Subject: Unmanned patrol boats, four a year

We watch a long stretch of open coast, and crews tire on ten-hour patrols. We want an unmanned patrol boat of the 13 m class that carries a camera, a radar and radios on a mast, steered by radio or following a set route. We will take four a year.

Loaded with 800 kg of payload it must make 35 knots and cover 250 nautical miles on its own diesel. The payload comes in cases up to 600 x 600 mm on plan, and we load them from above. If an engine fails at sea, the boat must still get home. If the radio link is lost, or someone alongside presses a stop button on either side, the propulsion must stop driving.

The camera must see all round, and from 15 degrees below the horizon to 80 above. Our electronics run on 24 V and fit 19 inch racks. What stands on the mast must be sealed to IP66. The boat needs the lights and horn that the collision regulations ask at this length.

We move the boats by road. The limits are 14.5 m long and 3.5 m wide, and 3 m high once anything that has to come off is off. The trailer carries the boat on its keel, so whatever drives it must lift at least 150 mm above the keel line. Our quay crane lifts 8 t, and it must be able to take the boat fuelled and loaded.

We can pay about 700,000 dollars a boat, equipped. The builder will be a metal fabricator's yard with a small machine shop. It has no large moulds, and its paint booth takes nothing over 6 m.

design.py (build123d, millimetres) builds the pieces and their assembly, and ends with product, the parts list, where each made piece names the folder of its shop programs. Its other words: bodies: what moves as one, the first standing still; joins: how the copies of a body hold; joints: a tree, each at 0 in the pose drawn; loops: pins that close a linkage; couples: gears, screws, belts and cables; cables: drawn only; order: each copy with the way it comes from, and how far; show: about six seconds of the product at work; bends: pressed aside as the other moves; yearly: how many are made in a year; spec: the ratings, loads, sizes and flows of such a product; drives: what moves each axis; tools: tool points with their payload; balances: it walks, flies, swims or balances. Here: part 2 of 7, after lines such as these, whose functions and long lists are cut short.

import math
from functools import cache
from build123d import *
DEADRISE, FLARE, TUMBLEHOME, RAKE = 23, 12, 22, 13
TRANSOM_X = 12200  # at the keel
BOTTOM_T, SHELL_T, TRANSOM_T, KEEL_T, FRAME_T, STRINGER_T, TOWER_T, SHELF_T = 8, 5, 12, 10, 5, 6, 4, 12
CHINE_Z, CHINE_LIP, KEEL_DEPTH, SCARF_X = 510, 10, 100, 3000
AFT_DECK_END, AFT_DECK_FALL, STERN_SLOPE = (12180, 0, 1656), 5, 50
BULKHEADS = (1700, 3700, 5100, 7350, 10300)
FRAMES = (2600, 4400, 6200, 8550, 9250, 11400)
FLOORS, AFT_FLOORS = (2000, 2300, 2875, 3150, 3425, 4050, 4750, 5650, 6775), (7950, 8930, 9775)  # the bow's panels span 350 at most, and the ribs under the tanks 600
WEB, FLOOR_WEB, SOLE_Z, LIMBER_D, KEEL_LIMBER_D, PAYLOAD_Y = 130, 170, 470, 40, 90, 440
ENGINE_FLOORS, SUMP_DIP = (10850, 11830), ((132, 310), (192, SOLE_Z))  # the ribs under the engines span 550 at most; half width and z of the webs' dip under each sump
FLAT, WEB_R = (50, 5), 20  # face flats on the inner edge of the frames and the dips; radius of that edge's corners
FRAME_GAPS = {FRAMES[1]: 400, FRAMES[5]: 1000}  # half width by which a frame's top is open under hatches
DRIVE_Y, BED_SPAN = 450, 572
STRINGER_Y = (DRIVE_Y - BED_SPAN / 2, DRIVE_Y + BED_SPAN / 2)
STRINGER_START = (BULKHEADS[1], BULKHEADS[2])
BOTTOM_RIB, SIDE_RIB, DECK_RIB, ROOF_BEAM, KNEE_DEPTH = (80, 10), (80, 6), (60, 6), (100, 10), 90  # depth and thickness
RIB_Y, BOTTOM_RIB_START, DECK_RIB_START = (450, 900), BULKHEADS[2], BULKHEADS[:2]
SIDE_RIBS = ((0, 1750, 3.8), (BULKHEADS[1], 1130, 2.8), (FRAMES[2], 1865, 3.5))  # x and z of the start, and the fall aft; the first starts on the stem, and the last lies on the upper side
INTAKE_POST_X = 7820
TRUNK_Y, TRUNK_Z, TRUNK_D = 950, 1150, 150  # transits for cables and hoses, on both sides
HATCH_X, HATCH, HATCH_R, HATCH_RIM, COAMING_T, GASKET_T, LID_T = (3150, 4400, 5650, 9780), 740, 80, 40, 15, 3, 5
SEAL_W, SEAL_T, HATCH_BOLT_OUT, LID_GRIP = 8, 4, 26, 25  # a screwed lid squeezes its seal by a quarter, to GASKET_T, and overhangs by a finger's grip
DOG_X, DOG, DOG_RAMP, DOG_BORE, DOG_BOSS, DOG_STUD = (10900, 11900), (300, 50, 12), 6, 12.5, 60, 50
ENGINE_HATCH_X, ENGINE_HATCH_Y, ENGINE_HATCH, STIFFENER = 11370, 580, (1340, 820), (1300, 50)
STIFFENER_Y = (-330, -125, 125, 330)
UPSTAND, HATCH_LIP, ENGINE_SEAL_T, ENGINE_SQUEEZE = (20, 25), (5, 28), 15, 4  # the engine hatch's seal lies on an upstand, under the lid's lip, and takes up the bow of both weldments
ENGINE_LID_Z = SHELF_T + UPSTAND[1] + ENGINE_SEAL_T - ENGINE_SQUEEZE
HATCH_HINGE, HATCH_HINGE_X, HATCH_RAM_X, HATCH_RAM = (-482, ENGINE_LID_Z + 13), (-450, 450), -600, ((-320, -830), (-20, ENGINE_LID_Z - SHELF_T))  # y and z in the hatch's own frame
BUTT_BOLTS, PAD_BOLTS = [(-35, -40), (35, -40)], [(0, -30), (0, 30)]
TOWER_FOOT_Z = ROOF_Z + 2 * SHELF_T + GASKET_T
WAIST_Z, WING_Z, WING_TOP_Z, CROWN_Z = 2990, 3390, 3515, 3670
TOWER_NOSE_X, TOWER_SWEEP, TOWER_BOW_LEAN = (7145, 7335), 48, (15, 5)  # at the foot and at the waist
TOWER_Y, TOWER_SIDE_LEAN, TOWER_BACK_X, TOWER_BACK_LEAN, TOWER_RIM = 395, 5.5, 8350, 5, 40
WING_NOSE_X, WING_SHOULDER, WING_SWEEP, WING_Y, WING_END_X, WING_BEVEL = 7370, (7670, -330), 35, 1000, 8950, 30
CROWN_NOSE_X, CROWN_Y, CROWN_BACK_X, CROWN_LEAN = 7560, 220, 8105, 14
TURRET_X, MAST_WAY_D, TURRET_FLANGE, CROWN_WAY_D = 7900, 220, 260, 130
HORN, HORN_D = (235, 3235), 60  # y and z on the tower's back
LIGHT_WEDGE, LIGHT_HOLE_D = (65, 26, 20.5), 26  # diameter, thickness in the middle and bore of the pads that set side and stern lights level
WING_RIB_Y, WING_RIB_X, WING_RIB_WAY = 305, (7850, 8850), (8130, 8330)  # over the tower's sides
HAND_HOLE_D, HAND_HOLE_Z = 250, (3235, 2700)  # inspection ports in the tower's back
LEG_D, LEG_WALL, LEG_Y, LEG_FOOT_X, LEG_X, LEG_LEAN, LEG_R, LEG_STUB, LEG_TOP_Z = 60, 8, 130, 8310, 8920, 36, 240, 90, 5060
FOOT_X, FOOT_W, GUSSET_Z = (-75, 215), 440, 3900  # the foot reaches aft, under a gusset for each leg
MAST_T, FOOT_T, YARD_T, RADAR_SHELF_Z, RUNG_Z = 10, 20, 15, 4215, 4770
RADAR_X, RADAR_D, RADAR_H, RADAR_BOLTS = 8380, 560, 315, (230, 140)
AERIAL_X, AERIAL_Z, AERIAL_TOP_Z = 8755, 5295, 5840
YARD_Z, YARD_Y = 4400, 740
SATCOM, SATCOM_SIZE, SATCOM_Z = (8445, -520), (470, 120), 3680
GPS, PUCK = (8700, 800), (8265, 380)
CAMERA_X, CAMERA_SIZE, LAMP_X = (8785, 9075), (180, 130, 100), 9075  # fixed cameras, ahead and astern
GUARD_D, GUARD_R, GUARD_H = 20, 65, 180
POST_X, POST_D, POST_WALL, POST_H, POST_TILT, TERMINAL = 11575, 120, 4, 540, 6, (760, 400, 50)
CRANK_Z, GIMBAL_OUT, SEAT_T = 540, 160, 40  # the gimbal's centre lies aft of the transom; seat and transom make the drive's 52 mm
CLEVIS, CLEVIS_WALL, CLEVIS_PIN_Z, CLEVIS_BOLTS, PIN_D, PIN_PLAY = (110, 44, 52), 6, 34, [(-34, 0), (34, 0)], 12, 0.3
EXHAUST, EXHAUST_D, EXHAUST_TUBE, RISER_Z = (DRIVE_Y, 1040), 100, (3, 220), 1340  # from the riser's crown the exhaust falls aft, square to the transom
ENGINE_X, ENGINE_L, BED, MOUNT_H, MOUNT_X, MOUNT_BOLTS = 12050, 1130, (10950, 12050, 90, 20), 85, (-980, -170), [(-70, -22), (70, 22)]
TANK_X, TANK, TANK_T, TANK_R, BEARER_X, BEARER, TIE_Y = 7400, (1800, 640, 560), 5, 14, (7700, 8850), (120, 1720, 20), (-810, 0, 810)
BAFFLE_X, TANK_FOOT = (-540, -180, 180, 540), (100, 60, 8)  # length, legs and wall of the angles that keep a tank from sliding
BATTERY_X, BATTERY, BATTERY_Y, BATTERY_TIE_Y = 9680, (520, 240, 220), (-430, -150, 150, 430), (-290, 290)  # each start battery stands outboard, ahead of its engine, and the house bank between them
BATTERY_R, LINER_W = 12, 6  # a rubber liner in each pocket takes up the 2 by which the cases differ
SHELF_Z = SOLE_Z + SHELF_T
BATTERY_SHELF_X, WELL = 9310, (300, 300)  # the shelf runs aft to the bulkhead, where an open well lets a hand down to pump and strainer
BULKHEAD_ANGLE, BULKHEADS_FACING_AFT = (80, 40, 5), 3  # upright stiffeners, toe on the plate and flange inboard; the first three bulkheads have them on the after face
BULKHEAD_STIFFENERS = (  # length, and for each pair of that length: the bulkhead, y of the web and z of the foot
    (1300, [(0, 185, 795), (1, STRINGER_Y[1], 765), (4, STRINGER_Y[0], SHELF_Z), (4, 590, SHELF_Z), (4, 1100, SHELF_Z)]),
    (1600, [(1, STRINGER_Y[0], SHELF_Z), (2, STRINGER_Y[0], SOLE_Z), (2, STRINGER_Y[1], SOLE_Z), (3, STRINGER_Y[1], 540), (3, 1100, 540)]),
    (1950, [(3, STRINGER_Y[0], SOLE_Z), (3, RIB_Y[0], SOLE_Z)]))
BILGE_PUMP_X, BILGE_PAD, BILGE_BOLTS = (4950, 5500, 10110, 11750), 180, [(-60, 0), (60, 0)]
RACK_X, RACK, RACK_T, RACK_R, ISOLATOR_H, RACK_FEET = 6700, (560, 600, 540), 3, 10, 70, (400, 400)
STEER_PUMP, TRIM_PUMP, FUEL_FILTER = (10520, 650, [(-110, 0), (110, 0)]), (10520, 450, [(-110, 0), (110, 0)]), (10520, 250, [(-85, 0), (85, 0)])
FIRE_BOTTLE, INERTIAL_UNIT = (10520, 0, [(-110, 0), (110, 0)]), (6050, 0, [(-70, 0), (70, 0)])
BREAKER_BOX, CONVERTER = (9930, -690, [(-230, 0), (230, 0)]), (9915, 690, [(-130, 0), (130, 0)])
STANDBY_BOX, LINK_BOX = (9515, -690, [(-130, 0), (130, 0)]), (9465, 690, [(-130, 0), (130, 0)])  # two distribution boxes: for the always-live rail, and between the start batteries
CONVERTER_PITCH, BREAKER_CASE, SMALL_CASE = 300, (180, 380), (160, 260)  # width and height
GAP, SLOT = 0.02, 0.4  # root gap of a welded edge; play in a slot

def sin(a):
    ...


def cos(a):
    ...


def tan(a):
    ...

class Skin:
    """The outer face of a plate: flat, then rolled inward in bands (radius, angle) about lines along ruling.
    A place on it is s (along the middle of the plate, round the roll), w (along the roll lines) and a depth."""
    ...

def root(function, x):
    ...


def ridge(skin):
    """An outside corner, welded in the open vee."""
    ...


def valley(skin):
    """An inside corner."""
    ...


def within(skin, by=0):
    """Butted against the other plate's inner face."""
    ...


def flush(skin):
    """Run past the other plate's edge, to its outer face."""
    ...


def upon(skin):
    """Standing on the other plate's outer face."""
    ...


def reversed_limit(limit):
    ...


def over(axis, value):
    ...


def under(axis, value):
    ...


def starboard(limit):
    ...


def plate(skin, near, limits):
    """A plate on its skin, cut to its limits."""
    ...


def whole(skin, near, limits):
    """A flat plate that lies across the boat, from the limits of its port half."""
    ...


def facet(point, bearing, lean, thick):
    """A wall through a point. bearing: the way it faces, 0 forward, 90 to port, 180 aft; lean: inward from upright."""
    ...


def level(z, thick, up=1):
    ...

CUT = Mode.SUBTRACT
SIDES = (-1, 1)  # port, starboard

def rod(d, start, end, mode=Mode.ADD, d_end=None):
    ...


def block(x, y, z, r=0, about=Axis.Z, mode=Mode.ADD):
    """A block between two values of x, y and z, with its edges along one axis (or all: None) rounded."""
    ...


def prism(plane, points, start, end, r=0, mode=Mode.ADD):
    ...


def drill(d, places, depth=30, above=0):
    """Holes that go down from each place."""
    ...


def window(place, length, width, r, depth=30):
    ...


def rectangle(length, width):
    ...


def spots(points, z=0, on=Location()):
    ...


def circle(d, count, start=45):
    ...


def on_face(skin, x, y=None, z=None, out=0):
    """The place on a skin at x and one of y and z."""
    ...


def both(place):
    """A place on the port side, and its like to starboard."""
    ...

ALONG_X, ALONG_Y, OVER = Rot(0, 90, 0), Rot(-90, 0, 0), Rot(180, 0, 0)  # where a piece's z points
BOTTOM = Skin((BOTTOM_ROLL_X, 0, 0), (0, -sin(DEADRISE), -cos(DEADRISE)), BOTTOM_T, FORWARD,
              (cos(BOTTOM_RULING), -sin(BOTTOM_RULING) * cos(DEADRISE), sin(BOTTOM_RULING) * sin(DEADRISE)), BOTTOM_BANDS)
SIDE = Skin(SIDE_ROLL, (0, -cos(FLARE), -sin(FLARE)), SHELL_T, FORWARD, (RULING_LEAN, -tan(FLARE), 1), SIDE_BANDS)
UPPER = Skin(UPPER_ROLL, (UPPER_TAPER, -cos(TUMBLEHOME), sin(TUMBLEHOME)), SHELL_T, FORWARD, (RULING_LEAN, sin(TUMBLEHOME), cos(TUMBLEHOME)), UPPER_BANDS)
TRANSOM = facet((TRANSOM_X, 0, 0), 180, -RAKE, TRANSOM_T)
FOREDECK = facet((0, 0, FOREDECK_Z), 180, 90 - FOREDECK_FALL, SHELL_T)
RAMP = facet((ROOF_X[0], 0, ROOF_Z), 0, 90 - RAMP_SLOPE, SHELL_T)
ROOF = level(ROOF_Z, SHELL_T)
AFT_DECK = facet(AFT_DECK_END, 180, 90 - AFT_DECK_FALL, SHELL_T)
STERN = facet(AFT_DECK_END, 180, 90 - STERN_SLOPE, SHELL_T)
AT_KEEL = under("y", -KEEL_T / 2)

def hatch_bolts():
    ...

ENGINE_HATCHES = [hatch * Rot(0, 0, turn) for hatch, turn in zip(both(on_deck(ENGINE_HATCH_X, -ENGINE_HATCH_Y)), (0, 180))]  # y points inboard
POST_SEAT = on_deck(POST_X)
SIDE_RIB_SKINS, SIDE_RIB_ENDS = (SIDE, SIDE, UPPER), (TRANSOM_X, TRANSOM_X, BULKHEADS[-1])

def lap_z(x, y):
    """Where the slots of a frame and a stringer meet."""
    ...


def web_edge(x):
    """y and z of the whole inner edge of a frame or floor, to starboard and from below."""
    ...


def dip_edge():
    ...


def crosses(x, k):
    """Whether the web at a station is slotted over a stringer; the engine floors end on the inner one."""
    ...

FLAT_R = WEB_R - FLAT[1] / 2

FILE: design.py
def beside(edge, short=(0, 0)):
    """The middle line of a flat that lies on the left of a web's edge, and ends so far short of its ends."""
    points = [complex(*point) for point in edge]
    ways = [(b - a) / abs(b - a) for a, b in zip(points, points[1:])]
    points[0], points[-1] = points[0] + short[0] * ways[0], points[-1] - short[1] * ways[-1]
    points = [p + 1j * (FLAT[1] / 2 + GAP) * (old + new) / (1 + (old.conjugate() * new).real) for p, old, new in zip(points, [ways[0], *ways], [*ways, ways[-1]])]
    return [(p.real, p.imag) for p in points]


def flat_line(x):
    """Half of a frame's face flat. It starts amidships in the bow, and beside soles and shelves further aft; the halves are butt welded."""
    edge, bow = web_edge(x), x < BULKHEADS[1]
    return beside([(SLOT / 2, edge[0][1])] * bow + [*edge, (FRAME_GAPS.get(x, SLOT / 2), edge[-1][1])], (0 if bow else WEB_R, 0))


def sump_flat_line():
    return beside(dip_edge(), (WEB_R / 2, WEB_R / 2))


def face_flat(line):
    with BuildPart() as part:
        with BuildLine(Plane.YZ) as path:
            FilletPolyline(*line, radius=FLAT_R)
        with BuildSketch(Plane((0, *line[0]), (1, 0, 0), Vector(0, *line[1]) - Vector(0, *line[0]))):
            Rectangle(*FLAT)
        sweep(path=path.wire())
    return part.part


def make_frame_flat_1():
    return face_flat(flat_line(FRAMES[0]))


def make_frame_flat_2():
    return face_flat(flat_line(FRAMES[1]))


def make_frame_flat_3():
    return face_flat(flat_line(FRAMES[2]))


def make_frame_flat_4():
    return face_flat(flat_line(FRAMES[3]))


def make_frame_flat_5():
    return face_flat(flat_line(FRAMES[4]))


def make_frame_flat_6():
    return face_flat(flat_line(FRAMES[5]))


def make_sump_flat():
    return face_flat(sump_flat_line())


def bulkhead_stiffener(k):
    """An angle along z; its web points along x to the plate."""
    (web, flange, wall), length = BULKHEAD_ANGLE, BULKHEAD_STIFFENERS[k][0]
    with BuildPart() as part:
        prism(Plane.XY, [(0, 0), (web, 0), (web, wall), (wall, wall), (wall, flange), (0, flange)], -length / 2, length / 2)
    return part.part


def make_bulkhead_stiffener_1():
    return bulkhead_stiffener(0)


def make_bulkhead_stiffener_2():
    return bulkhead_stiffener(1)


def make_bulkhead_stiffener_3():
    return bulkhead_stiffener(2)


def lengthwise(y, thick):
    """A fore-and-aft web, so far to port."""
    return facet((0, -y - thick / 2, 0), 90, 0, thick)


def limbers(y, start):
    """Bilge water passes under a web at the after end of each bay."""
    for x in (x - 200 for x in (*BULKHEADS, *FRAMES, *FLOORS, *AFT_FLOORS, *ENGINE_FLOORS, TRANSOM_X) if x > start):
        rod(LIMBER_D, *[(x, at, BOTTOM.height(x, -y, BOTTOM_T)) for at in (-y - 10, -y + 10)], CUT)


def stringer_skin(k):
    return lengthwise(STRINGER_Y[k], STRINGER_T)


def stringer(k):
    y, start = STRINGER_Y[k], STRINGER_START[k]
    with BuildPart() as part:
        add(plate(stringer_skin(k), (TRANSOM_X, -y, 300), [within(TRANSOM), within(BOTTOM), (start, -y, 300), over("x", start + FRAME_T), under("z", SOLE_Z + GAP)]))
        for x in (*BULKHEADS, *FRAMES, *FLOORS, *AFT_FLOORS, *ENGINE_FLOORS):
            if crosses(x, k):
                block((x - SLOT, x + FRAME_T + SLOT), (-y - 10, -y + 10), (lap_z(x, y), SOLE_Z + 1), mode=CUT)
        limbers(y, start)
    return part.part


def make_inner_stringer():
    return stringer(0)


def make_outer_stringer():
    return stringer(1)


def rib(skin, size, start, end=None, y=0):
    """A bar on edge against a plate's inner face, from one web to another or to the transom."""
    near, far = ((x, -y, skin.height(x, -y)) for x in (start, end or TRANSOM_X))
    return plate(lengthwise(y, size[1]), near, [over("x", start + FRAME_T), within(skin), far, under("x", end) if end else within(TRANSOM), reversed_limit(within(skin, size[0]))])


def bottom_rib(k):
    with BuildPart() as part:
        add(rib(BOTTOM, BOTTOM_RIB, BOTTOM_RIB_START, y=RIB_Y[k]))
        limbers(RIB_Y[k], BOTTOM_RIB_START)
    return part.part


def make_inner_bottom_rib():
    return bottom_rib(0)


def make_outer_bottom_rib():
    return bottom_rib(1)


def make_inner_deck_rib():
    return rib(FOREDECK, DECK_RIB, DECK_RIB_START[0], FRAMES[2])


def make_outer_deck_rib():
    return rib(FOREDECK, DECK_RIB, DECK_RIB_START[1], FRAMES[2])


def make_aft_deck_rib():
    return rib(AFT_DECK, DECK_RIB, FRAMES[4], BULKHEADS[4])


def make_roof_beam():
    """Under each side of the tower."""
    return rib(ROOF, ROOF_BEAM, BULKHEADS[3], FRAMES[3])


def side_rib_skin(k):
    x, z, fall = SIDE_RIBS[k]
    return facet((x, 0, z), 180, 90 - fall, SIDE_RIB[1])


def side_rib(k):
    (x, z, _), skin, end = SIDE_RIBS[k], SIDE_RIB_SKINS[k], SIDE_RIB_ENDS[k]
    return plate(side_rib_skin(k), (x, -700, z), [over("x", x + FRAME_T) if x else AT_KEEL, within(skin), (end, -1300, z), under("x", end) if end < TRANSOM_X else within(TRANSOM), reversed_limit(within(skin, SIDE_RIB[0]))])


def make_upper_side_rib():
    return side_rib(0)


def make_lower_side_rib():
    return side_rib(1)


def make_deckhouse_rib():
    """On the upper side, under the air intakes."""
    return side_rib(2)


INTAKE_POST_SEAT = Plane(on_face(UPPER, INTAKE_POST_X, z=2000))
INTAKE_POST = Skin(INTAKE_POST_SEAT.origin, -INTAKE_POST_SEAT.x_dir, SIDE_RIB[1], (0, 1, 0))


def make_intake_post():
    """From that rib up to the ramp; with the next frame it edges the intake's slots."""
    return plate(INTAKE_POST, tuple(INTAKE_POST.origin), [upon(side_rib_skin(2)), within(UPPER), within(RAMP), reversed_limit(within(UPPER, SIDE_RIB[0]))])


def make_transom_knee():
    """From each stringer up to the deck; it takes the moment of the drive's thrust."""
    inside = lambda skin: reversed_limit(within(skin, KNEE_DEPTH))
    return plate(lengthwise(0, STRINGER_T), (TRANSOM_X, 0, 1000), [over("z", SOLE_Z), within(TRANSOM), within(STERN), within(AFT_DECK), inside(STERN), inside(TRANSOM)])


CENTRE_BEAM = facet((0, -POST_D / 2 + 10, 0), 90, 0, KEEL_T)


def make_deck_beam():
    """One of the two beams between the engine hatches, under the stern post."""
    return plate(CENTRE_BEAM, (11000, 0, 1600), [over("x", BULKHEADS[-1] + FRAME_T), within(AFT_DECK), within(STERN), reversed_limit(within(AFT_DECK, 100))])


# ---------------------------------------------------------------- hatches
def rim(opening, r, start, end, thick, holes=(), hole_d=0):
    """The band between two distances from a rounded opening; without a start, a lid."""
    with BuildPart() as part:
        with BuildSketch():
            RectangleRounded(opening[0] + 2 * end, opening[1] + 2 * end, r + end)
            if start is not None:
                RectangleRounded(opening[0] + 2 * start, opening[1] + 2 * start, r + start, mode=CUT)
            if holes:
                with Locations(*holes):
                    Circle(hole_d / 2, mode=CUT)
        extrude(amount=thick)
    return part.part


def make_hatch_coaming():
    return rim((HATCH, HATCH), HATCH_R, 0, HATCH_RIM, COAMING_T, hatch_bolts(), 8)


def make_hatch_gasket():
    return rim((HATCH, HATCH), HATCH_R, 0, SEAL_W, SEAL_T)


def make_hatch_spacer():
    return rim((HATCH, HATCH), HATCH_R, SEAL_W + SLOT, HATCH_RIM, GASKET_T, hatch_bolts(), 9)


def make_hatch_lid():
    return rim((HATCH, HATCH), HATCH_R, None, HATCH_RIM + LID_GRIP, LID_T, hatch_bolts(), 9)


def make_engine_coaming():
    length, width = ENGINE_HATCH
    with BuildPart() as part:
        block((-length / 2 - HATCH_RIM, length / 2 + HATCH_RIM), (-width / 2 - HATCH_RIM - 100, width / 2 + HATCH_RIM), (0, SHELF_T), HATCH_R)
        window(Location(), length - 10, width - 10, HATCH_R)
        drill(8, [spot for x in HATCH_HINGE_X for spot in spots(BUTT_BOLTS, SHELF_T, Pos(x, HATCH_HINGE[0], 0))])
    return part.part


def hoop(out, thick, height):
    """A flat bar, bent round the engine hatch's opening so far out; its ends are butt welded."""
    with BuildPart() as part:
        add(rim(ENGINE_HATCH, HATCH_R, out, out + thick, height))
        block((-SLOT / 2, SLOT / 2), (0, ENGINE_HATCH[1]), (0, height), mode=CUT)
    return part.part


def make_coaming_upstand():
    return hoop(0, *UPSTAND)


def make_hatch_lip():
    return hoop(HATCH_RIM, *HATCH_LIP)


def make_engine_gasket():
    return rim(ENGINE_HATCH, HATCH_R, 0, UPSTAND[0], ENGINE_SEAL_T)


def make_engine_hatch():
    with BuildPart() as part:
        with BuildSketch():
            RectangleRounded(ENGINE_HATCH[0] + 100, ENGINE_HATCH[1] + 100, HATCH_R + 50)
        extrude(amount=LID_T)
        drill(9, spots(PAD_BOLTS, LID_T, Pos(HATCH_RAM_X, HATCH_RAM[1][0], 0) * Rot(0, 0, 90)))
    return part.part


def bar(length, width, thick, holes=(), hole_d=0):
    with BuildPart() as part:
        with BuildSketch():
            Rectangle(length, width)
            if holes:
                with Locations(*holes):
                    Circle(hole_d / 2, mode=CUT)
        extrude(amount=thick)
    return part.part


def make_ram_pad():
    return bar(CLEVIS[0], 90, SHELF_T, CLEVIS_BOLTS + PAD_BOLTS, 8)


DOG_Z, DOG_THREAD = ENGINE_LID_Z + LID_T, 22


def make_dog_boss():
    with BuildPart() as part:
        add(bar(DOG_BOSS, DOG_BOSS, DOG_Z))
        blind(12, [Pos(0, 0, DOG_Z)], DOG_THREAD)
    return part.part


def make_hatch_dog():
    """A turn-button that lies across both engine hatches; its chamfer rides up on them, and its nut clamps it on the boss."""
    with BuildPart() as part:
        with BuildSketch():
            SlotOverall(*DOG[:2], rotation=90)
        extrude(amount=DOG[2])
        chamfer(part.edges().group_by(Axis.Z)[0], DOG_RAMP)
        drill(DOG_BORE, [Pos(0, 0, DOG[2])])
    return part.part


def make_hatch_stiffener():
    return bar(STIFFENER[0], LID_T, STIFFENER[1])


CROSS_BAR = 2 * STIFFENER_Y[-1] + LID_T


def make_hatch_cross_bar():
    return bar(CROSS_BAR, LID_T, STIFFENER[1])


HATCH_RAM_FEET = [hatch * Pos(-side * HATCH_RAM_X, *HATCH_RAM[0]) * Rot(FLARE, 0, 0) * Rot(0, 0, 90) for hatch, side in zip(ENGINE_HATCHES, SIDES)]
HATCH_RAM_HEADS = [hatch * Pos(-side * HATCH_RAM_X, *HATCH_RAM[1]) * Rot(0, 0, -side * 90) * OVER for hatch, side in zip(ENGINE_HATCHES, SIDES)]
RAM_LEDGE = Skin(HATCH_RAM_FEET[0].position, Plane(HATCH_RAM_FEET[0]).z_dir, SHELF_T)  # square to the side


def make_ram_ledge():
    foot = HATCH_RAM_FEET[0].position
    with BuildPart() as part:
        add(plate(RAM_LEDGE, tuple(foot), [over("x", BULKHEADS[-1] + FRAME_T), within(SIDE), under("x", foot.X + 60), under("y", foot.Y + 80)]))
        drill(8, spots(CLEVIS_BOLTS, on=HATCH_RAM_FEET[0]))
    return part.part


# ---------------------------------------------------------------- shelves and beds
def unit_seats(unit, sides=(1,)):
    return [Pos(unit[0], side * unit[1], SHELF_Z) for side in sides]


def unit_bolts(unit, sides=(1,)):
    return [spot for seat in unit_seats(unit, sides) for spot in spots(unit[2], on=seat)]


ISOLATORS = spots(rectangle(*RACK_FEET), SHELF_Z, Pos(RACK_X, 0, 0))
ISOLATOR_BOLTS = [(-75, 0), (75, 0)]
BATTERY_TIES = [Pos(BATTERY_X, y, SHELF_Z) for y in BATTERY_TIE_Y]
BILGE_PADS = [Pos(x, 0, BOTTOM.height(x, -KEEL_T / 2, KEEL_DEPTH)) for x in BILGE_PUMP_X] + [Pos(BULKHEADS[1] - BILGE_PAD / 2 - GAP, 0, SOLE_Z)]
CONVERTERS = [Pos(CONVERTER[0] + k * CONVERTER_PITCH / 2, CONVERTER[1], SHELF_Z) for k in (1, -1)]  # of the port and the starboard engine
DISTRIBUTION_BOXES = unit_seats(STANDBY_BOX) + unit_seats(LINK_BOX)
BOX_BOLTS = [spot for unit in (BREAKER_BOX, STANDBY_BOX, LINK_BOX) for spot in unit_bolts(unit)] + [spot for seat in CONVERTERS for spot in spots(CONVERTER[2], on=seat)]
ENGINES = [Pos(ENGINE_X, side * DRIVE_Y, CRANK_Z) for side in SIDES]
BEDS = [Pos((BED[0] + BED[1]) / 2, side * DRIVE_Y + k * BED_SPAN / 2, SOLE_Z) for side in SIDES for k in SIDES]
MOUNTS = [Pos(ENGINE_X + x, bed.position.Y, SOLE_Z + BED[3]) for bed in BEDS for x in MOUNT_X]
BED_BOLTS = [(ENGINE_X + x + dx - (BED[0] + BED[1]) / 2, dy) for x in MOUNT_X for dx, dy in MOUNT_BOLTS]
PAYLOAD_SOLE = (BULKHEADS[1] + FRAME_T + GAP, BILGE_PUMP_X[0] - 150)


def shelf(span, half, tapped=(), big=()):
    with BuildPart() as part:
        block(span, (-half, half), (SOLE_Z, SHELF_Z), 20)
        drill(8, tapped)
        drill(12, big)
    return part.part


def make_payload_sole():
    return shelf(PAYLOAD_SOLE, PAYLOAD_Y, big=[Pos(PAYLOAD_SOLE[0] + 75 + 300 * k, y, SHELF_Z) for k in range(4) for y in (-380, -100, 100, 380)])


def make_rack_shelf():
    return shelf((INERTIAL_UNIT[0] - 150, RACK_X + 400), 770, unit_bolts(INERTIAL_UNIT) + [spot for foot in ISOLATORS for spot in spots(ISOLATOR_BOLTS, on=foot)])


def make_battery_shelf():
    end = BULKHEADS[-1] - GAP
    with BuildPart() as part:
        add(shelf((BATTERY_SHELF_X, end), 775, BOX_BOLTS, BATTERY_TIES))
        window(Pos(end, 0, SHELF_Z), 2 * WELL[0], WELL[1], 30)
    return part.part


def make_battery_chock():
    with BuildPart() as part:
        with BuildSketch():
            RectangleRounded(BATTERY[0] + 60, 2 * BATTERY_Y[-1] + BATTERY[1] + 50, 20)
            with Locations(*((0, y) for y in BATTERY_Y)):
                RectangleRounded(BATTERY[0] + 2 * LINER_W, BATTERY[1] + 2 * LINER_W, BATTERY_R + LINER_W, mode=CUT)
            with Locations(*((0, y) for y in BATTERY_TIE_Y)):
                Rectangle(20, 40, mode=CUT)  # the tie rods stand in a gap of the web
        extrude(amount=SHELF_T)
    return part.part


def make_battery_liner():
    return rim(BATTERY[:2], BATTERY_R, 0, LINER_W, SHELF_T)


def make_pump_shelf():
    return shelf((FIRE_BOTTLE[0] - 190, FIRE_BOTTLE[0] + 190), 770, unit_bolts(FIRE_BOTTLE) + [spot for unit in (STEER_PUMP, TRIM_PUMP, FUEL_FILTER) for spot in unit_bolts(unit, SIDES)])


def make_bilge_pad():
    return bar(BILGE_PAD, BILGE_PAD - 60, SHELF_T, BILGE_BOLTS, 8)


def make_engine_bed():
    return bar(BED[1] - BED[0], *BED[2:], BED_BOLTS, 12)


def make_tank_bearer():
    return bar(BEARER[1], BEARER[0], BEARER[2], [(y, 0) for y in TIE_Y], 12)


def channel(length, width, height, wall):
    with BuildPart() as part:
        with BuildSketch(Plane.YZ):
            Rectangle(width, height, align=(Align.CENTER, Align.MIN))
            with Locations((0, wall)):
                Rectangle(width - 2 * wall, height, align=(Align.CENTER, Align.MIN), mode=CUT)
        extrude(amount=length / 2, both=True)
    return part.part


TRAY, TRAY_Z = (150, 40, 3), TRUNK_Z - 130


def tray_length(k):
    return BULKHEADS[k + 1] - BULKHEADS[k] - FRAME_T - 2 * GAP


def trays(k):
    return [Pos((BULKHEADS[k + 1] + BULKHEADS[k] + FRAME_T) / 2, side * TRUNK_Y, TRAY_Z) for side in SIDES]


def make_fore_cable_tray():
    return channel(tray_length(2), *TRAY)


def make_aft_cable_tray():
    return channel(tray_length(3), *TRAY)


# ---------------------------------------------------------------- tower, wing and crown
BOW_BEARING = 90 - TOWER_SWEEP
TOWER_FLOOR, WING_BOTTOM, WING_TOP, CROWN_TOP = level(TOWER_FOOT_Z, SHELF_T), level(WING_Z, TOWER_T, -1), level(WING_TOP_Z, SHELF_T), level(CROWN_Z, MAST_T)
TOWER_LOW_BOW = facet((TOWER_NOSE_X[0], 0, TOWER_FOOT_Z), BOW_BEARING, TOWER_BOW_LEAN[0], TOWER_T)
TOWER_HIGH_BOW = facet((TOWER_NOSE_X[1], 0, WAIST_Z), BOW_BEARING, TOWER_BOW_LEAN[1], TOWER_T)
TOWER_SIDE = facet((TURRET_X, -TOWER_Y, TOWER_FOOT_Z), 90, TOWER_SIDE_LEAN, TOWER_T)
TOWER_BACK = facet((TOWER_BACK_X, 0, TOWER_FOOT_Z), 180, TOWER_BACK_LEAN, TOWER_T)

WING_NOSE = facet((WING_NOSE_X, 0, WING_Z), BOW_BEARING, WING_BEVEL, TOWER_T)
WING_EDGE = facet((*WING_SHOULDER, WING_Z), 90 - WING_SWEEP, WING_BEVEL, TOWER_T)
WING_TIP = facet((WING_END_X, -WING_Y, WING_Z), 90, WING_BEVEL, TOWER_T)
WING_TAIL = facet((WING_END_X, 0, WING_Z), 180, WING_BEVEL, TOWER_T)
CROWN_BOW = facet((CROWN_NOSE_X, 0, CROWN_Z), BOW_BEARING, CROWN_LEAN, TOWER_T)
CROWN_SIDE = facet((TURRET_X, -CROWN_Y, CROWN_Z), 90, CROWN_LEAN, TOWER_T)
CROWN_BACK = facet((CROWN_BACK_X, 0, CROWN_Z), 180, TOWER_BACK_LEAN, TOWER_T)
WING_WALLS = (WING_NOSE, WING_EDGE, WING_TIP, WING_TAIL)
AMIDSHIPS = lambda outer, inner: -inner[1]
ON_TOWER, ON_WING = (TURRET_X, -200, WAIST_Z), (8400, -400, WING_Z)
PANELS = [place * Rot(0, 0, turn) for place, turn in zip(both(TOWER_HIGH_BOW.plane.location * OVER * Pos(234, 242, 0)), (0, 180))]
PANEL_BOLTS, CAMERA_BOLTS, PUCK_BOLTS, SATCOM_BOLTS = rectangle(300, 220), [(0, -40), (0, 40)], [(-45, 0), (45, 0)], circle(110, 4)
FOOT_BOLTS = [(x, side * (FOOT_W / 2 - 20)) for x in (FOOT_X[0] + 20, FOOT_X[1] - 20) for side in SIDES]
FLANGE_BOLTS = rectangle(TURRET_FLANGE - 34, TURRET_FLANGE - 34)
TURRET_BOLTS = circle(101.6, 4)  # the usual camera base: four M6 on a 4 inch circle
WING_SEATS = [Pos(x, side * y, WING_TOP_Z) for x, y in (GPS, PUCK) for side in SIDES]
*TOWER_PORTS, HORN_SEAT = (TOWER_BACK.seat((TOWER_BACK_X - (z - TOWER_FOOT_Z) * tan(TOWER_BACK_LEAN), y, z)).location for y, z in (*((0, z) for z in HAND_HOLE_Z), HORN))
LIGHT_HOLES = [*both(on_face(WING_TIP, 8780, z=(WING_Z + WING_TOP_Z) / 2 - 5)), WING_TAIL.seat((WING_END_X - 35, 0, WING_Z + 35 / tan(WING_BEVEL))).location]
LIGHT_WEDGES = [Plane(hole.position, (0, 0, 1), out).location for hole, out in zip(LIGHT_HOLES, ((0, -1, 0), (0, 1, 0), (1, 0, 0)))]  # x up, z level
*SIDE_LIGHTS, STERN_LIGHT = (wedge * Pos(0, 0, LIGHT_WEDGE[1]) for wedge in LIGHT_WEDGES)
SATCOM_SEAT, FOOT_SEAT = Pos(*SATCOM, WING_TOP_Z), Pos(LEG_FOOT_X, 0, WING_TOP_Z)


def tower_plan(out, z=TOWER_FOOT_Z):
    """The tower's outline at a height, drawn so much further out."""
    nose = root(lambda x: (TOWER_LOW_BOW if z < WAIST_Z - 50 else TOWER_HIGH_BOW).depth((x, 0, z)), TURRET_X) - out / cos(BOW_BEARING)
    y, back = TOWER_SIDE.half_breadth(TURRET_X, z) + out, TOWER_BACK_X - (z - TOWER_FOOT_Z) * tan(TOWER_BACK_LEAN) + out
    return [(nose, 0), (nose + y / tan(TOWER_SWEEP), -y), (back, -y), (back, y), (nose + y / tan(TOWER_SWEEP), y)]


def tower_bolts():
    corners = tower_plan(TOWER_RIM / 2 + 2)
    return [(a[0] + (b[0] - a[0]) * k, a[1] + (b[1] - a[1]) * k) for a, b in zip(corners, corners[1:] + corners[:1]) for k in (0.15, 0.5, 0.85)]


def tower_ring(thick, hole=0, start=-TOWER_RIM, end=TOWER_RIM):
    with BuildPart() as part:
        prism(Plane.XY, tower_plan(end), 0, thick, 15 if hole else end + 2 * TOWER_RIM)
        prism(Plane.XY, tower_plan(start), 0, thick, start + 2 * TOWER_RIM, CUT)
        if hole:
            drill(hole, spots(tower_bolts(), thick))
    return part.part


def make_tower_seat():
    return tower_ring(SHELF_T, 8)


def make_tower_gasket():
    return tower_ring(SEAL_T, end=SEAL_W - TOWER_RIM)


def make_tower_spacer():
    return tower_ring(GASKET_T, 9, SEAL_W + SLOT - TOWER_RIM)


def make_tower_flange():
    return tower_ring(SHELF_T, 9)


def make_tower_lower_bow():
    return plate(TOWER_LOW_BOW, ON_TOWER, [upon(TOWER_FLOOR), ridge(TOWER_SIDE), valley(TOWER_HIGH_BOW), AMIDSHIPS])


def make_tower_upper_bow():
    with BuildPart() as part:
        add(plate(TOWER_HIGH_BOW, ON_TOWER, [valley(TOWER_LOW_BOW), ridge(TOWER_SIDE), upon(WING_BOTTOM), AMIDSHIPS]))
        drill(6.6, spots(PANEL_BOLTS, on=PANELS[0]))
        drill(30, PANELS[:1])
    return part.part


def make_tower_side():
    return plate(TOWER_SIDE, ON_TOWER, [upon(TOWER_FLOOR), ridge(TOWER_BACK), upon(WING_BOTTOM), ridge(TOWER_HIGH_BOW), ridge(TOWER_LOW_BOW)])


def make_tower_back():
    with BuildPart() as part:
        add(whole(TOWER_BACK, ON_TOWER, [upon(TOWER_FLOOR), ridge(TOWER_SIDE), upon(WING_BOTTOM)]))
        drill(HAND_HOLE_D, TOWER_PORTS)
        drill(HORN_D + 0.5, [HORN_SEAT])
    return part.part


def make_wing_bottom():
    with BuildPart() as part:
        add(whole(WING_BOTTOM, ON_WING, [*map(ridge, WING_WALLS)]))
        window(Pos(TURRET_X + 60, 0, WING_Z), 460, 400, 60)
    return part.part


def make_wing_top():
    with BuildPart() as part:
        add(whole(WING_TOP, ON_WING, [*map(within, WING_WALLS)]))
        drill(MAST_WAY_D, [Pos(TURRET_X, 0, WING_TOP_Z)])
        drill(8, spots(FOOT_BOLTS, on=FOOT_SEAT) + spots(SATCOM_BOLTS, on=SATCOM_SEAT))
        drill(6, [spot for seat in WING_SEATS for spot in spots(PUCK_BOLTS, on=seat)])
        drill(20, WING_SEATS)
        drill(40, [SATCOM_SEAT, *spots([(0, -LEG_Y), (0, LEG_Y)], on=FOOT_SEAT)])
    return part.part


def make_wing_rib():
    low, high = WING_Z + TOWER_T + GAP, WING_TOP_Z - SHELF_T - GAP
    with BuildPart() as part:
        block(WING_RIB_X, (-MAST_T / 2, MAST_T / 2), (low, high))
        block(WING_RIB_WAY, (-MAST_T, MAST_T), (low + 25, high - 25), 20, Axis.Y, CUT)
    return part.part


def wing_wall(skin, before, after):
    return plate(skin, ON_WING, [ridge(WING_BOTTOM), after, flush(WING_TOP), before])


def make_wing_nose():
    return wing_wall(WING_NOSE, AMIDSHIPS, ridge(WING_EDGE))


def make_wing_edge():
    return wing_wall(WING_EDGE, ridge(WING_NOSE), ridge(WING_TIP))


def make_wing_tip():
    with BuildPart() as part:
        add(wing_wall(WING_TIP, ridge(WING_EDGE), ridge(WING_TAIL)))
        drill(LIGHT_HOLE_D, LIGHT_HOLES[:1])
    return part.part


def make_wing_tail():
    with BuildPart() as part:
        add(wing_wall(WING_TAIL, ridge(WING_TIP), starboard(ridge(WING_TIP))))
        drill(LIGHT_HOLE_D, LIGHT_HOLES[2:])
    return part.part


def make_light_wedge():
    d, thick, bore = LIGHT_WEDGE
    with BuildPart() as part:
        with BuildSketch(Plane.XY.offset(thick)):
            Circle(d / 2)
            Circle(bore / 2, mode=CUT)
        extrude(amount=-d)
        split(bisect_by=Plane((0, 0, 0), z_dir=(sin(WING_BEVEL), 0, cos(WING_BEVEL))))
    return part.part


def make_crown_bow():
    return plate(CROWN_BOW, ON_WING, [upon(WING_TOP), ridge(CROWN_SIDE), flush(CROWN_TOP), AMIDSHIPS])


def make_crown_side():
    return plate(CROWN_SIDE, ON_WING, [upon(WING_TOP), ridge(CROWN_BACK), flush(CROWN_TOP), ridge(CROWN_BOW)])


def make_crown_back():
    return whole(CROWN_BACK, ON_WING, [upon(WING_TOP), ridge(CROWN_SIDE), flush(CROWN_TOP)])


def make_crown_top():
    with BuildPart() as part:
        add(whole(CROWN_TOP, ON_WING, [within(CROWN_BOW), within(CROWN_SIDE), within(CROWN_BACK)]))
        drill(6, spots(FLANGE_BOLTS, on=Pos(TURRET_X, 0, CROWN_Z)))
        drill(CROWN_WAY_D, [Pos(TURRET_X, 0, CROWN_Z)])
    return part.part


def make_turret_flange():
    """Comes off with the turret, by four screws from above."""
    with BuildPart() as part:
        with BuildSketch():
            RectangleRounded(TURRET_FLANGE, TURRET_FLANGE, 17)
            with Locations(*FLANGE_BOLTS, *TURRET_BOLTS):
                Circle(3.3, mode=CUT)
            Circle(10.25, mode=CUT)
        extrude(amount=MAST_T)
    return part.part


# ---------------------------------------------------------------- pole
LEG_FOOT_Z = WING_TOP_Z + FOOT_T
LEG_SLANT = (LEG_X - LEG_FOOT_X - 2 * LEG_R * (1 - cos(LEG_LEAN))) / sin(LEG_LEAN)
LEG_UPRIGHT = LEG_TOP_Z - LEG_FOOT_Z - LEG_STUB - 2 * LEG_R * sin(LEG_LEAN) - LEG_SLANT * cos(LEG_LEAN)
LEG_FIT, LEG_PLAY, LEG_HOLE_D, LEG_HOLE_AT = LEG_D + 2 * GAP, 1.2, 24, 330  # a leg lies against the end of each open notch, with play beside it; the cable hole lies so far up the slant
LEG_HOLE = Pos(LEG_R, 0, LEG_STUB) * Rot(0, LEG_LEAN, 0) * Pos(-LEG_R - LEG_D / 2, 0, LEG_HOLE_AT) * Rot(0, -90, 0)
LEGS = [Pos(LEG_FOOT_X, side * LEG_Y, LEG_FOOT_Z) for side in SIDES]
TOP_Z = LEG_TOP_Z + MAST_T
CAMERAS = [Pos(CAMERA_X[0], 0, LEG_TOP_Z) * Rot(0, 180, 0), Pos(CAMERA_X[1], 0, RADAR_SHELF_Z - MAST_T) * OVER]
LAMPS = [Pos(LAMP_X, 0, RUNG_Z + MAST_T), Pos(LAMP_X, 0, TOP_Z)]
RADAR_SEAT, AERIAL_SEAT = Pos(RADAR_X, 0, RADAR_SHELF_Z), Pos(AERIAL_X, 0, AERIAL_Z)


def leg_x(z):
    """The middle of a leg, on its slant."""
    return LEG_FOOT_X + LEG_R * (1 - cos(LEG_LEAN)) + (z - LEG_FOOT_Z - LEG_STUB - LEG_R * sin(LEG_LEAN)) * tan(LEG_LEAN)


def make_mast_leg():
    with BuildPart() as part:
        knee = LEG_R * tan(LEG_LEAN / 2)
        with BuildLine(Plane.XZ) as path:
            FilletPolyline((0, 0), (0, LEG_STUB + knee), (LEG_X - LEG_FOOT_X, LEG_TOP_Z - LEG_FOOT_Z - LEG_UPRIGHT - knee), (LEG_X - LEG_FOOT_X, LEG_TOP_Z - LEG_FOOT_Z), radius=LEG_R)
        with BuildSketch():
            Circle(LEG_D / 2)
            Circle(LEG_D / 2 - LEG_WALL, mode=CUT)
        sweep(path=path.wire())
        drill(LEG_HOLE_D, [LEG_HOLE], LEG_D / 2, 1)
    return part.part


def make_mast_foot():
    """The legs stand on it, over their cable holes."""
    with BuildPart() as part:
        with BuildSketch():
            with Locations((sum(FOOT_X) / 2, 0)):
                RectangleRounded(FOOT_X[1] - FOOT_X[0], FOOT_W, 20)
            with Locations((0, -LEG_Y), (0, LEG_Y)):
                Circle(20, mode=CUT)
            with Locations(*FOOT_BOLTS):
                Circle(4.5, mode=CUT)
        extrude(amount=FOOT_T)
    return part.part


def make_mast_gusset():
    """Fills the crook behind a leg"""
    r, knee_z, centre_x = LEG_R - LEG_FIT / 2, LEG_FOOT_Z + LEG_STUB, LEG_FOOT_X + LEG_R
    bend, top_x = (centre_x - r * cos(LEG_LEAN), knee_z + r * sin(LEG_LEAN)), leg_x(GUSSET_Z) + LEG_FIT / 2 / cos(LEG_LEAN)
    with BuildPart() as part:
        with BuildSketch(Plane.XZ):
            with BuildLine():
                RadiusArc((centre_x - r, knee_z), bend, r)
                Polyline(bend, (top_x, GUSSET_Z), (top_x + 15, GUSSET_Z - 10), (top_x + 15, LEG_FOOT_Z), (centre_x - r, LEG_FOOT_Z), (centre_x - r, knee_z))
            make_face()
        extrude(amount=MAST_T / 2, both=True)
    return part.part


def leg_notches(x, length):
    for side in SIDES:
        block((x - (length + LEG_PLAY) / 2, x + (length + LEG_PLAY) / 2), (side * (LEG_Y + 50) - 50 - LEG_FIT / 2, side * (LEG_Y + 50) + 50 + LEG_FIT / 2), (-1, MAST_T + 1), LEG_D / 2, mode=CUT)


def cross_plate(half):
    prism(Plane.XY, [(x, -y) for x, y in half] + half[::-1], 0, MAST_T, 25)


def make_radar_shelf():
    with BuildPart() as part:
        cross_plate([(RADAR_X - 190, 100), (RADAR_X - 90, LEG_Y + 25), (8800, LEG_Y + 25), (CAMERA_X[1] + 90, 70)])
        leg_notches(leg_x(RADAR_SHELF_Z - MAST_T / 2), LEG_FIT / cos(LEG_LEAN) + MAST_T * tan(LEG_LEAN))
        drill(9, spots(rectangle(*RADAR_BOLTS), MAST_T, Pos(RADAR_X, 0, 0)))
        drill(6.6, spots(CAMERA_BOLTS, MAST_T, Pos(CAMERA_X[1], 0, 0)))
        drill(30, [Pos(RADAR_X, 0, MAST_T)])
    return part.part


def make_shelf_gusset():
    top, clear = RADAR_SHELF_Z - MAST_T, LEG_FIT / 2 / cos(LEG_LEAN)
    with BuildPart() as part:
        prism(Plane.XZ, [(RADAR_X - 60, top), (RADAR_X - 60, top - 15), (leg_x(top - 90) - clear, top - 90), (leg_x(top) - clear, top)], -MAST_T / 2, MAST_T / 2)
    return part.part


def make_yard():
    half = [(200, -35), (YARD_Y, 25), (YARD_Y, 75), (200, 100)]
    with BuildPart() as part:
        prism(Plane.YZ, half + [(-y, z) for y, z in half[::-1]], -YARD_T / 2, YARD_T / 2, 15)
        for side in SIDES:
            block((-10, 10), sorted((side * (LEG_Y - LEG_FIT / 2), side * (LEG_Y + LEG_FIT / 2 + LEG_PLAY))), (-100, LEG_FIT / 2 / sin(LEG_LEAN) + YARD_T / 2 / tan(LEG_LEAN)), LEG_D / 2, Axis.X, CUT)
            rod(9, (-10, side * (YARD_Y - 25), 50), (10, side * (YARD_Y - 25), 50), CUT)
    return part.part


def make_mast_rung():
    with BuildPart() as part:
        cross_plate([(LEG_X - 60, LEG_Y + 25), (LEG_X + 70, LEG_Y + 25), (LAMP_X + 60, 60)])
        leg_notches(LEG_X, LEG_FIT)
        drill(6.6, spots(CAMERA_BOLTS, MAST_T, Pos(LAMP_X, 0, 0)))
    return part.part


def make_masthead():
    with BuildPart() as part:
        cross_plate([(CAMERA_X[0] - 40, 75), (LEG_X - 40, LEG_Y + 40), (LEG_X + 50, LEG_Y + 40), (LAMP_X + 90, 55)])
        for x in (CAMERA_X[0], LAMP_X):
            drill(6.6, spots(CAMERA_BOLTS, MAST_T, Pos(x, 0, 0)))
        drill(LEG_HOLE_D, [Pos(LEG_X, LEG_Y, MAST_T)])
    return part.part


def make_aerial_bracket():
    with BuildPart() as part:
        prism(Plane.XZ, [(LEG_X - 95, TOP_Z), (LEG_X + 55, TOP_Z), (AERIAL_X + 70, AERIAL_Z - MAST_T), (AERIAL_X - 60, AERIAL_Z - MAST_T)], -MAST_T / 2, MAST_T / 2)
    return part.part


def disc(d, holes, hole_d, bore=0):
    with BuildPart() as part:
        with BuildSketch():
            Circle(d / 2)
            with Locations(*holes):
                Circle(hole_d / 2, mode=CUT)
            if bore:
                Circle(bore / 2, mode=CUT)
        extrude(amount=MAST_T)
    return part.part


def make_aerial_pad():
    return disc(160, CAMERA_BOLTS, 6.6)


def make_lamp_guard():
    with BuildPart() as part:
        with BuildLine(Plane.XZ) as path:
            Line((-GUARD_R, 0), (-GUARD_R, GUARD_H - GUARD_R))
            ThreePointArc((-GUARD_R, GUARD_H - GUARD_R), (0, GUARD_H), (GUARD_R, GUARD_H - GUARD_R))
            Line((GUARD_R, GUARD_H - GUARD_R), (GUARD_R, 0))
        with BuildSketch(Plane((-GUARD_R, 0, 0))):
            Circle(GUARD_D / 2)
        sweep(path=path.wire())
    return part.part


def tube(d, wall, length, mitre=0):
    with BuildPart() as part:
        with BuildSketch():
            Circle(d / 2)
            Circle(d / 2 - wall, mode=CUT)
        extrude(amount=length + d)
        split(bisect_by=Plane((0, 0, length), z_dir=(sin(mitre), 0, cos(mitre))), keep=Keep.BOTTOM)
    return part.part


SATCOM_POST_H = SATCOM_Z - WING_TOP_Z - 2 * MAST_T
POST_BOLTS = circle(170, 4)
POST_FOOT = POST_SEAT * Pos(0, 0, SHELF_T + MAST_T)
POST_UPRIGHT = POST_FOOT * Rot(0, -AFT_DECK_FALL, 0)
POST_HEAD = POST_UPRIGHT * Pos(0, 0, POST_H) * Rot(0, POST_TILT, 0)


def make_satcom_flange():
    return disc(140, SATCOM_BOLTS, 9, 40)


def make_satcom_post():
    return tube(LEG_D, LEG_WALL, SATCOM_POST_H)


def make_post_flange():
    return disc(200, POST_BOLTS, 9, 40)


def make_post_pad():
    with BuildPart() as part:
        block((-110, 110), (-100, 100), (0, SHELF_T), 20)
        drill(8, spots(POST_BOLTS, SHELF_T))
        drill(40, [Pos(0, 0, SHELF_T)])
    return part.part


def make_stern_post():
    with BuildPart() as part:
        add(Pos(0, 0, -POST_D) * tube(POST_D, POST_WALL, POST_H + POST_D, POST_TILT))
        split(bisect_by=Plane((0, 0, 0), z_dir=(sin(AFT_DECK_FALL), 0, cos(AFT_DECK_FALL))))
    return part.part


# ---------------------------------------------------------------- tanks, rack and tabs
def trough(length, width, height, thick, radius):
    """A sheet folded to a U along x, its floor on z = 0."""
    with BuildSketch(Plane.YZ) as section:
        for inset, mode in ((0, Mode.ADD), (thick, CUT)):
            with Locations((0, inset)):
                RectangleRounded(width - 2 * inset, 2 * height + 100, radius + thick - inset, align=(Align.CENTER, Align.MIN), mode=mode)
        with Locations((0, height)):
            Rectangle(2 * width, 2 * height + 200, align=(Align.CENTER, Align.MIN), mode=CUT)
    return Solid.extrude(section.sketch.face(), (length, 0, 0)).moved(Pos(-length / 2, 0, 0))


def trough_end(width, height, thick, radius):
    """The plate that stands in such a U, from x = 0."""
    block((0, thick), (-width / 2 + thick + GAP, width / 2 - thick - GAP), (thick + GAP, height + 2 * radius), radius, Axis.X)
    block((-1, thick + 1), (-width, width), (height, height + 100), mode=CUT)


TANKS = [Pos(TANK_X + TANK[0] / 2, side * DRIVE_Y, SOLE_Z + BEARER[2] + GASKET_T) for side in SIDES]
TANK_TOP = TANK[2] + TANK_T
MANHOLE, MANHOLE_D = (330, 0), 200
MANHOLE_BOLTS = circle(MANHOLE_D + 35, 8, 22.5)
TANK_PIPES = {"fill": ((730, 0), 38, 3, 90), "vent": ((-450, 0), 16, 2, 70), "feed": ((840, 130), 16, 3, 590), "return": ((840, -130), 10, 2, 70)}  # place, diameter, wall, length; the return ends above the fuel, and can't siphon
PIPE_OUT, STEADY, STEADY_Z, VALVE_SOCKET, VALVE_H = 60, (80, 50), 90, 20, 90


def make_tank_trough():
    with BuildPart() as part:
        add(trough(*TANK, TANK_T, TANK_R))
    return part.part


def make_tank_end():
    with BuildPart() as part:
        trough_end(*TANK[1:], TANK_T, TANK_R)
    return part.part


def make_tank_baffle():
    with BuildPart() as part:
        trough_end(*TANK[1:], TANK_T, TANK_R)
        for y in (-TANK[1] / 3, 0, TANK[1] / 3):
            for z in (20, TANK[2] - 20):
                rod(100, (-1, y, z), (TANK_T + 1, y, z), CUT)
    return part.part


def make_tank_top():
    with BuildPart() as part:
        block((-TANK[0] / 2, TANK[0] / 2), (-TANK[1] / 2, TANK[1] / 2), (0, TANK_T))
        drill(MANHOLE_D, spots([MANHOLE], TANK_T))
        for place, d, *_ in TANK_PIPES.values():
            drill(d + SLOT, spots([place], TANK_T))
    return part.part


def manhole_ring(thick, hole, bore):
    with BuildPart() as part:
        Cylinder(MANHOLE_D / 2 + 35, thick, align=(Align.CENTER, Align.CENTER, Align.MIN))
        drill(bore, [Pos(0, 0, thick)])
        drill(hole, spots(MANHOLE_BOLTS, thick))
    return part.part


def make_manhole_ring():
    return manhole_ring(SHELF_T, 6, MANHOLE_D)


def make_manhole_gasket():
    return revolved([(MANHOLE_D / 2, 0), (MANHOLE_D / 2 + SEAL_W, 0), (MANHOLE_D / 2 + SEAL_W, SEAL_T), (MANHOLE_D / 2, SEAL_T)])


def make_manhole_spacer():
    return manhole_ring(GASKET_T, 6.6, MANHOLE_D + 2 * (SEAL_W + SLOT))


def make_manhole_cover():
    return manhole_ring(LID_T, 6.6, 25)


def make_fill_pipe():
    return tube(*TANK_PIPES["fill"][1:])


def make_vent_pipe():
    return tube(*TANK_PIPES["vent"][1:])


def make_dip_pipe():
    return tube(*TANK_PIPES["feed"][1:])


def make_return_pipe():
    return tube(*TANK_PIPES["return"][1:])


STEADY_X = TANK[0] / 2 - TANK_T - STEADY[0] / 2 - GAP


def make_pipe_steady():
    """Welded to the tank's end; the foot of the dip pipe stands in its hole."""
    (x, _), d, *_ = TANK_PIPES["feed"]
    return bar(*STEADY, TANK_T, [(x - STEADY_X, 0)], d + 1)


def make_exhaust_outlet():
    return tube(EXHAUST_D, *EXHAUST_TUBE)


def make_tank_pad():
    return bar(TANK[1] - 40, BEARER[0] - 20, GASKET_T)


FOOT_HOLE_Y = TIE_Y[-1] - DRIVE_Y - TANK[1] / 2 - GAP


def make_tank_foot():
    """Welded to the tank's side; a nut on the outer tie rod clamps it to the bearer."""
    length, leg, wall = TANK_FOOT
    with BuildPart() as part:
        prism(Plane.YZ, [(0, 0), (leg, 0), (leg, wall), (wall, wall), (wall, leg), (0, leg)], -length / 2, length / 2)
        drill(13, [Pos(0, FOOT_HOLE_Y, wall)], wall)
    return part.part


CLAMP_BAR, CLAMP_WALL = 40, 4


def clamp_bar(length, holes):
    with BuildPart() as part:
        with BuildSketch(Plane.YZ):
            with Locations((0, CLAMP_BAR / 2)):
                RectangleRounded(CLAMP_BAR, CLAMP_BAR, CLAMP_WALL + 1)
                RectangleRounded(CLAMP_BAR - 2 * CLAMP_WALL, CLAMP_BAR - 2 * CLAMP_WALL, 1, mode=CUT)
        extrude(amount=length / 2, both=True)
        drill(13, spots([(x, 0) for x in holes], CLAMP_BAR), CLAMP_BAR)
    return part.part


def make_tank_clamp():
    return clamp_bar(BEARER[1], TIE_Y)


def make_battery_clamp():
    return clamp_bar(2 * BATTERY[1], [0])


RACK_SEAT = Pos(RACK_X, 0, SHELF_Z + ISOLATOR_H)
RACK_FRONT = RACK_SEAT * Pos(-RACK[0] / 2, 0, RACK[2] / 2) * Rot(0, -90, 0)  # x up, z forward
RACK_EAR_Y, RAIL_BACK, RACK_U, RACK_DEPTH, RACK_PORT = 232.5, 40, 44.45, 330, (0, 330, 150)  # 19 inch rack
RACK_UNITS = {"Navigation computer": (2, 3), "Helm controller": (5, 2), "Data radio": (7, 2), "Video encoder": (9, 1), "Network switch": (10, 1)}  # lower edge and height, in rack units
RACK_SLOTS, RACK_OPENING = {"Tray": (1, 1), **RACK_UNITS}, (RACK[2] - 56, RACK[1] - 56)
RACK_BOLTS = [(x, y) for x in (-RACK[2] / 2 + 12, 0, RACK[2] / 2 - 12) for y in (-RACK[1] / 2 + 12, 0, RACK[1] / 2 - 12) if x or y]
RACK_HAND_HOLES = [Pos(125, side * RACK[1] / 2, 290) * Rot(-side * 90, 0, 0) for side in SIDES]  # to the plugs behind the units
TRAY_FLOOR, TRAY_FLOOR_Z, BOARD_AT, FUSES_AT, FUSES, FUSE_BOLTS = (300, 400), 32, (190, -100), (190, 120), (120, 140, 35), [(-40, 0), (40, 0)]
BOARD, BOARD_BOLTS, STANDOFF_H = (160, 100, 1.6), rectangle(150, 90), 10
BOARD_PLUGS = {"24 V in": (-66, 38), "stop loop": (-66, -38), "heartbeat": (-50, -38), "fire switch": (-30, -38),
               "port engine": (66, 31), "starboard engine": (66, 14), "drive contactor": (66, -3), "mast drives": (66, -20), "reset": (66, -37)}
COOLER, COOLER_BOLTS = (320, 240, 180), rectangle(260, 180)
RAIL_OPENING = 451  # IEC 60297 asks 450 at least
RAIL_W = (RACK[1] - RAIL_OPENING) / 2 - RACK_T
RAIL_Y = RACK[1] / 2 - RACK_T - RAIL_W / 2


def ear_heights(name):
    low, high = RACK_SLOTS[name]
    return (low * RACK_U + 6.35, (low + high) * RACK_U - 6.35)


def make_rack_trough():
    with BuildPart() as part:
        add(trough(*RACK, RACK_T, RACK_R))
        drill(9, spots(rectangle(*RACK_FEET), RACK_T))
        drill(HAND_HOLE_D, RACK_HAND_HOLES)
    return part.part


def make_rack_back():
    with BuildPart() as part:
        trough_end(*RACK[1:], RACK_T, RACK_R)
        rod(RACK_PORT[2], (-1, *RACK_PORT[:2]), (RACK_T + 1, *RACK_PORT[:2]), CUT)
    return part.part


def make_rack_top():
    with BuildPart() as part:
        add(bar(*RACK[:2], RACK_T, COOLER_BOLTS, 6.6))
        window(Location(), 220, 140, 15)  # the cooler's air
    return part.part


def make_rack_rail():
    """x up, z forward."""
    height = RACK[2] - 60
    return bar(height, RAIL_W, MAST_T, [(z - RACK[2] / 2, RACK_EAR_Y - RAIL_Y) for name in RACK_SLOTS for z in ear_heights(name)], 6)


def rack_ring(thick, hole, start=None):
    with BuildPart() as part:
        block((-RACK[2] / 2, RACK[2] / 2 + RACK_T), (-RACK[1] / 2, RACK[1] / 2), (0, thick), 10)
        if start is not None:
            window(Location(), RACK_OPENING[0] + 2 * start, RACK_OPENING[1] + 2 * start, 15 + start)
        drill(hole, spots(RACK_BOLTS, thick))
    return part.part


def make_rack_frame():
    return rack_ring(8, 6, 0)


def make_rack_gasket():
    return rim(RACK_OPENING, 15, 0, SEAL_W, SEAL_T)


def make_rack_spacer():
    return rack_ring(GASKET_T, 6.6, SEAL_W + SLOT)


def make_rack_door():
    return rack_ring(RACK_T, 6.6)


def make_tray_front():
    """The drawer for fuses and interlock board, from the rails' front face."""
    with BuildPart() as part:
        block((-RACK_T, 0), (-241.3, 241.3), (TRAY_FLOOR_Z - 3, 2 * RACK_U - 0.4))
        block((-RACK_T, 0), (-60, 60), (48, 76), 12, Axis.X, CUT)  # grip
        drill(6.6, [Pos(0, side * RACK_EAR_Y, z) * ALONG_X for z in ear_heights("Tray") for side in SIDES], RACK_T)
    return part.part
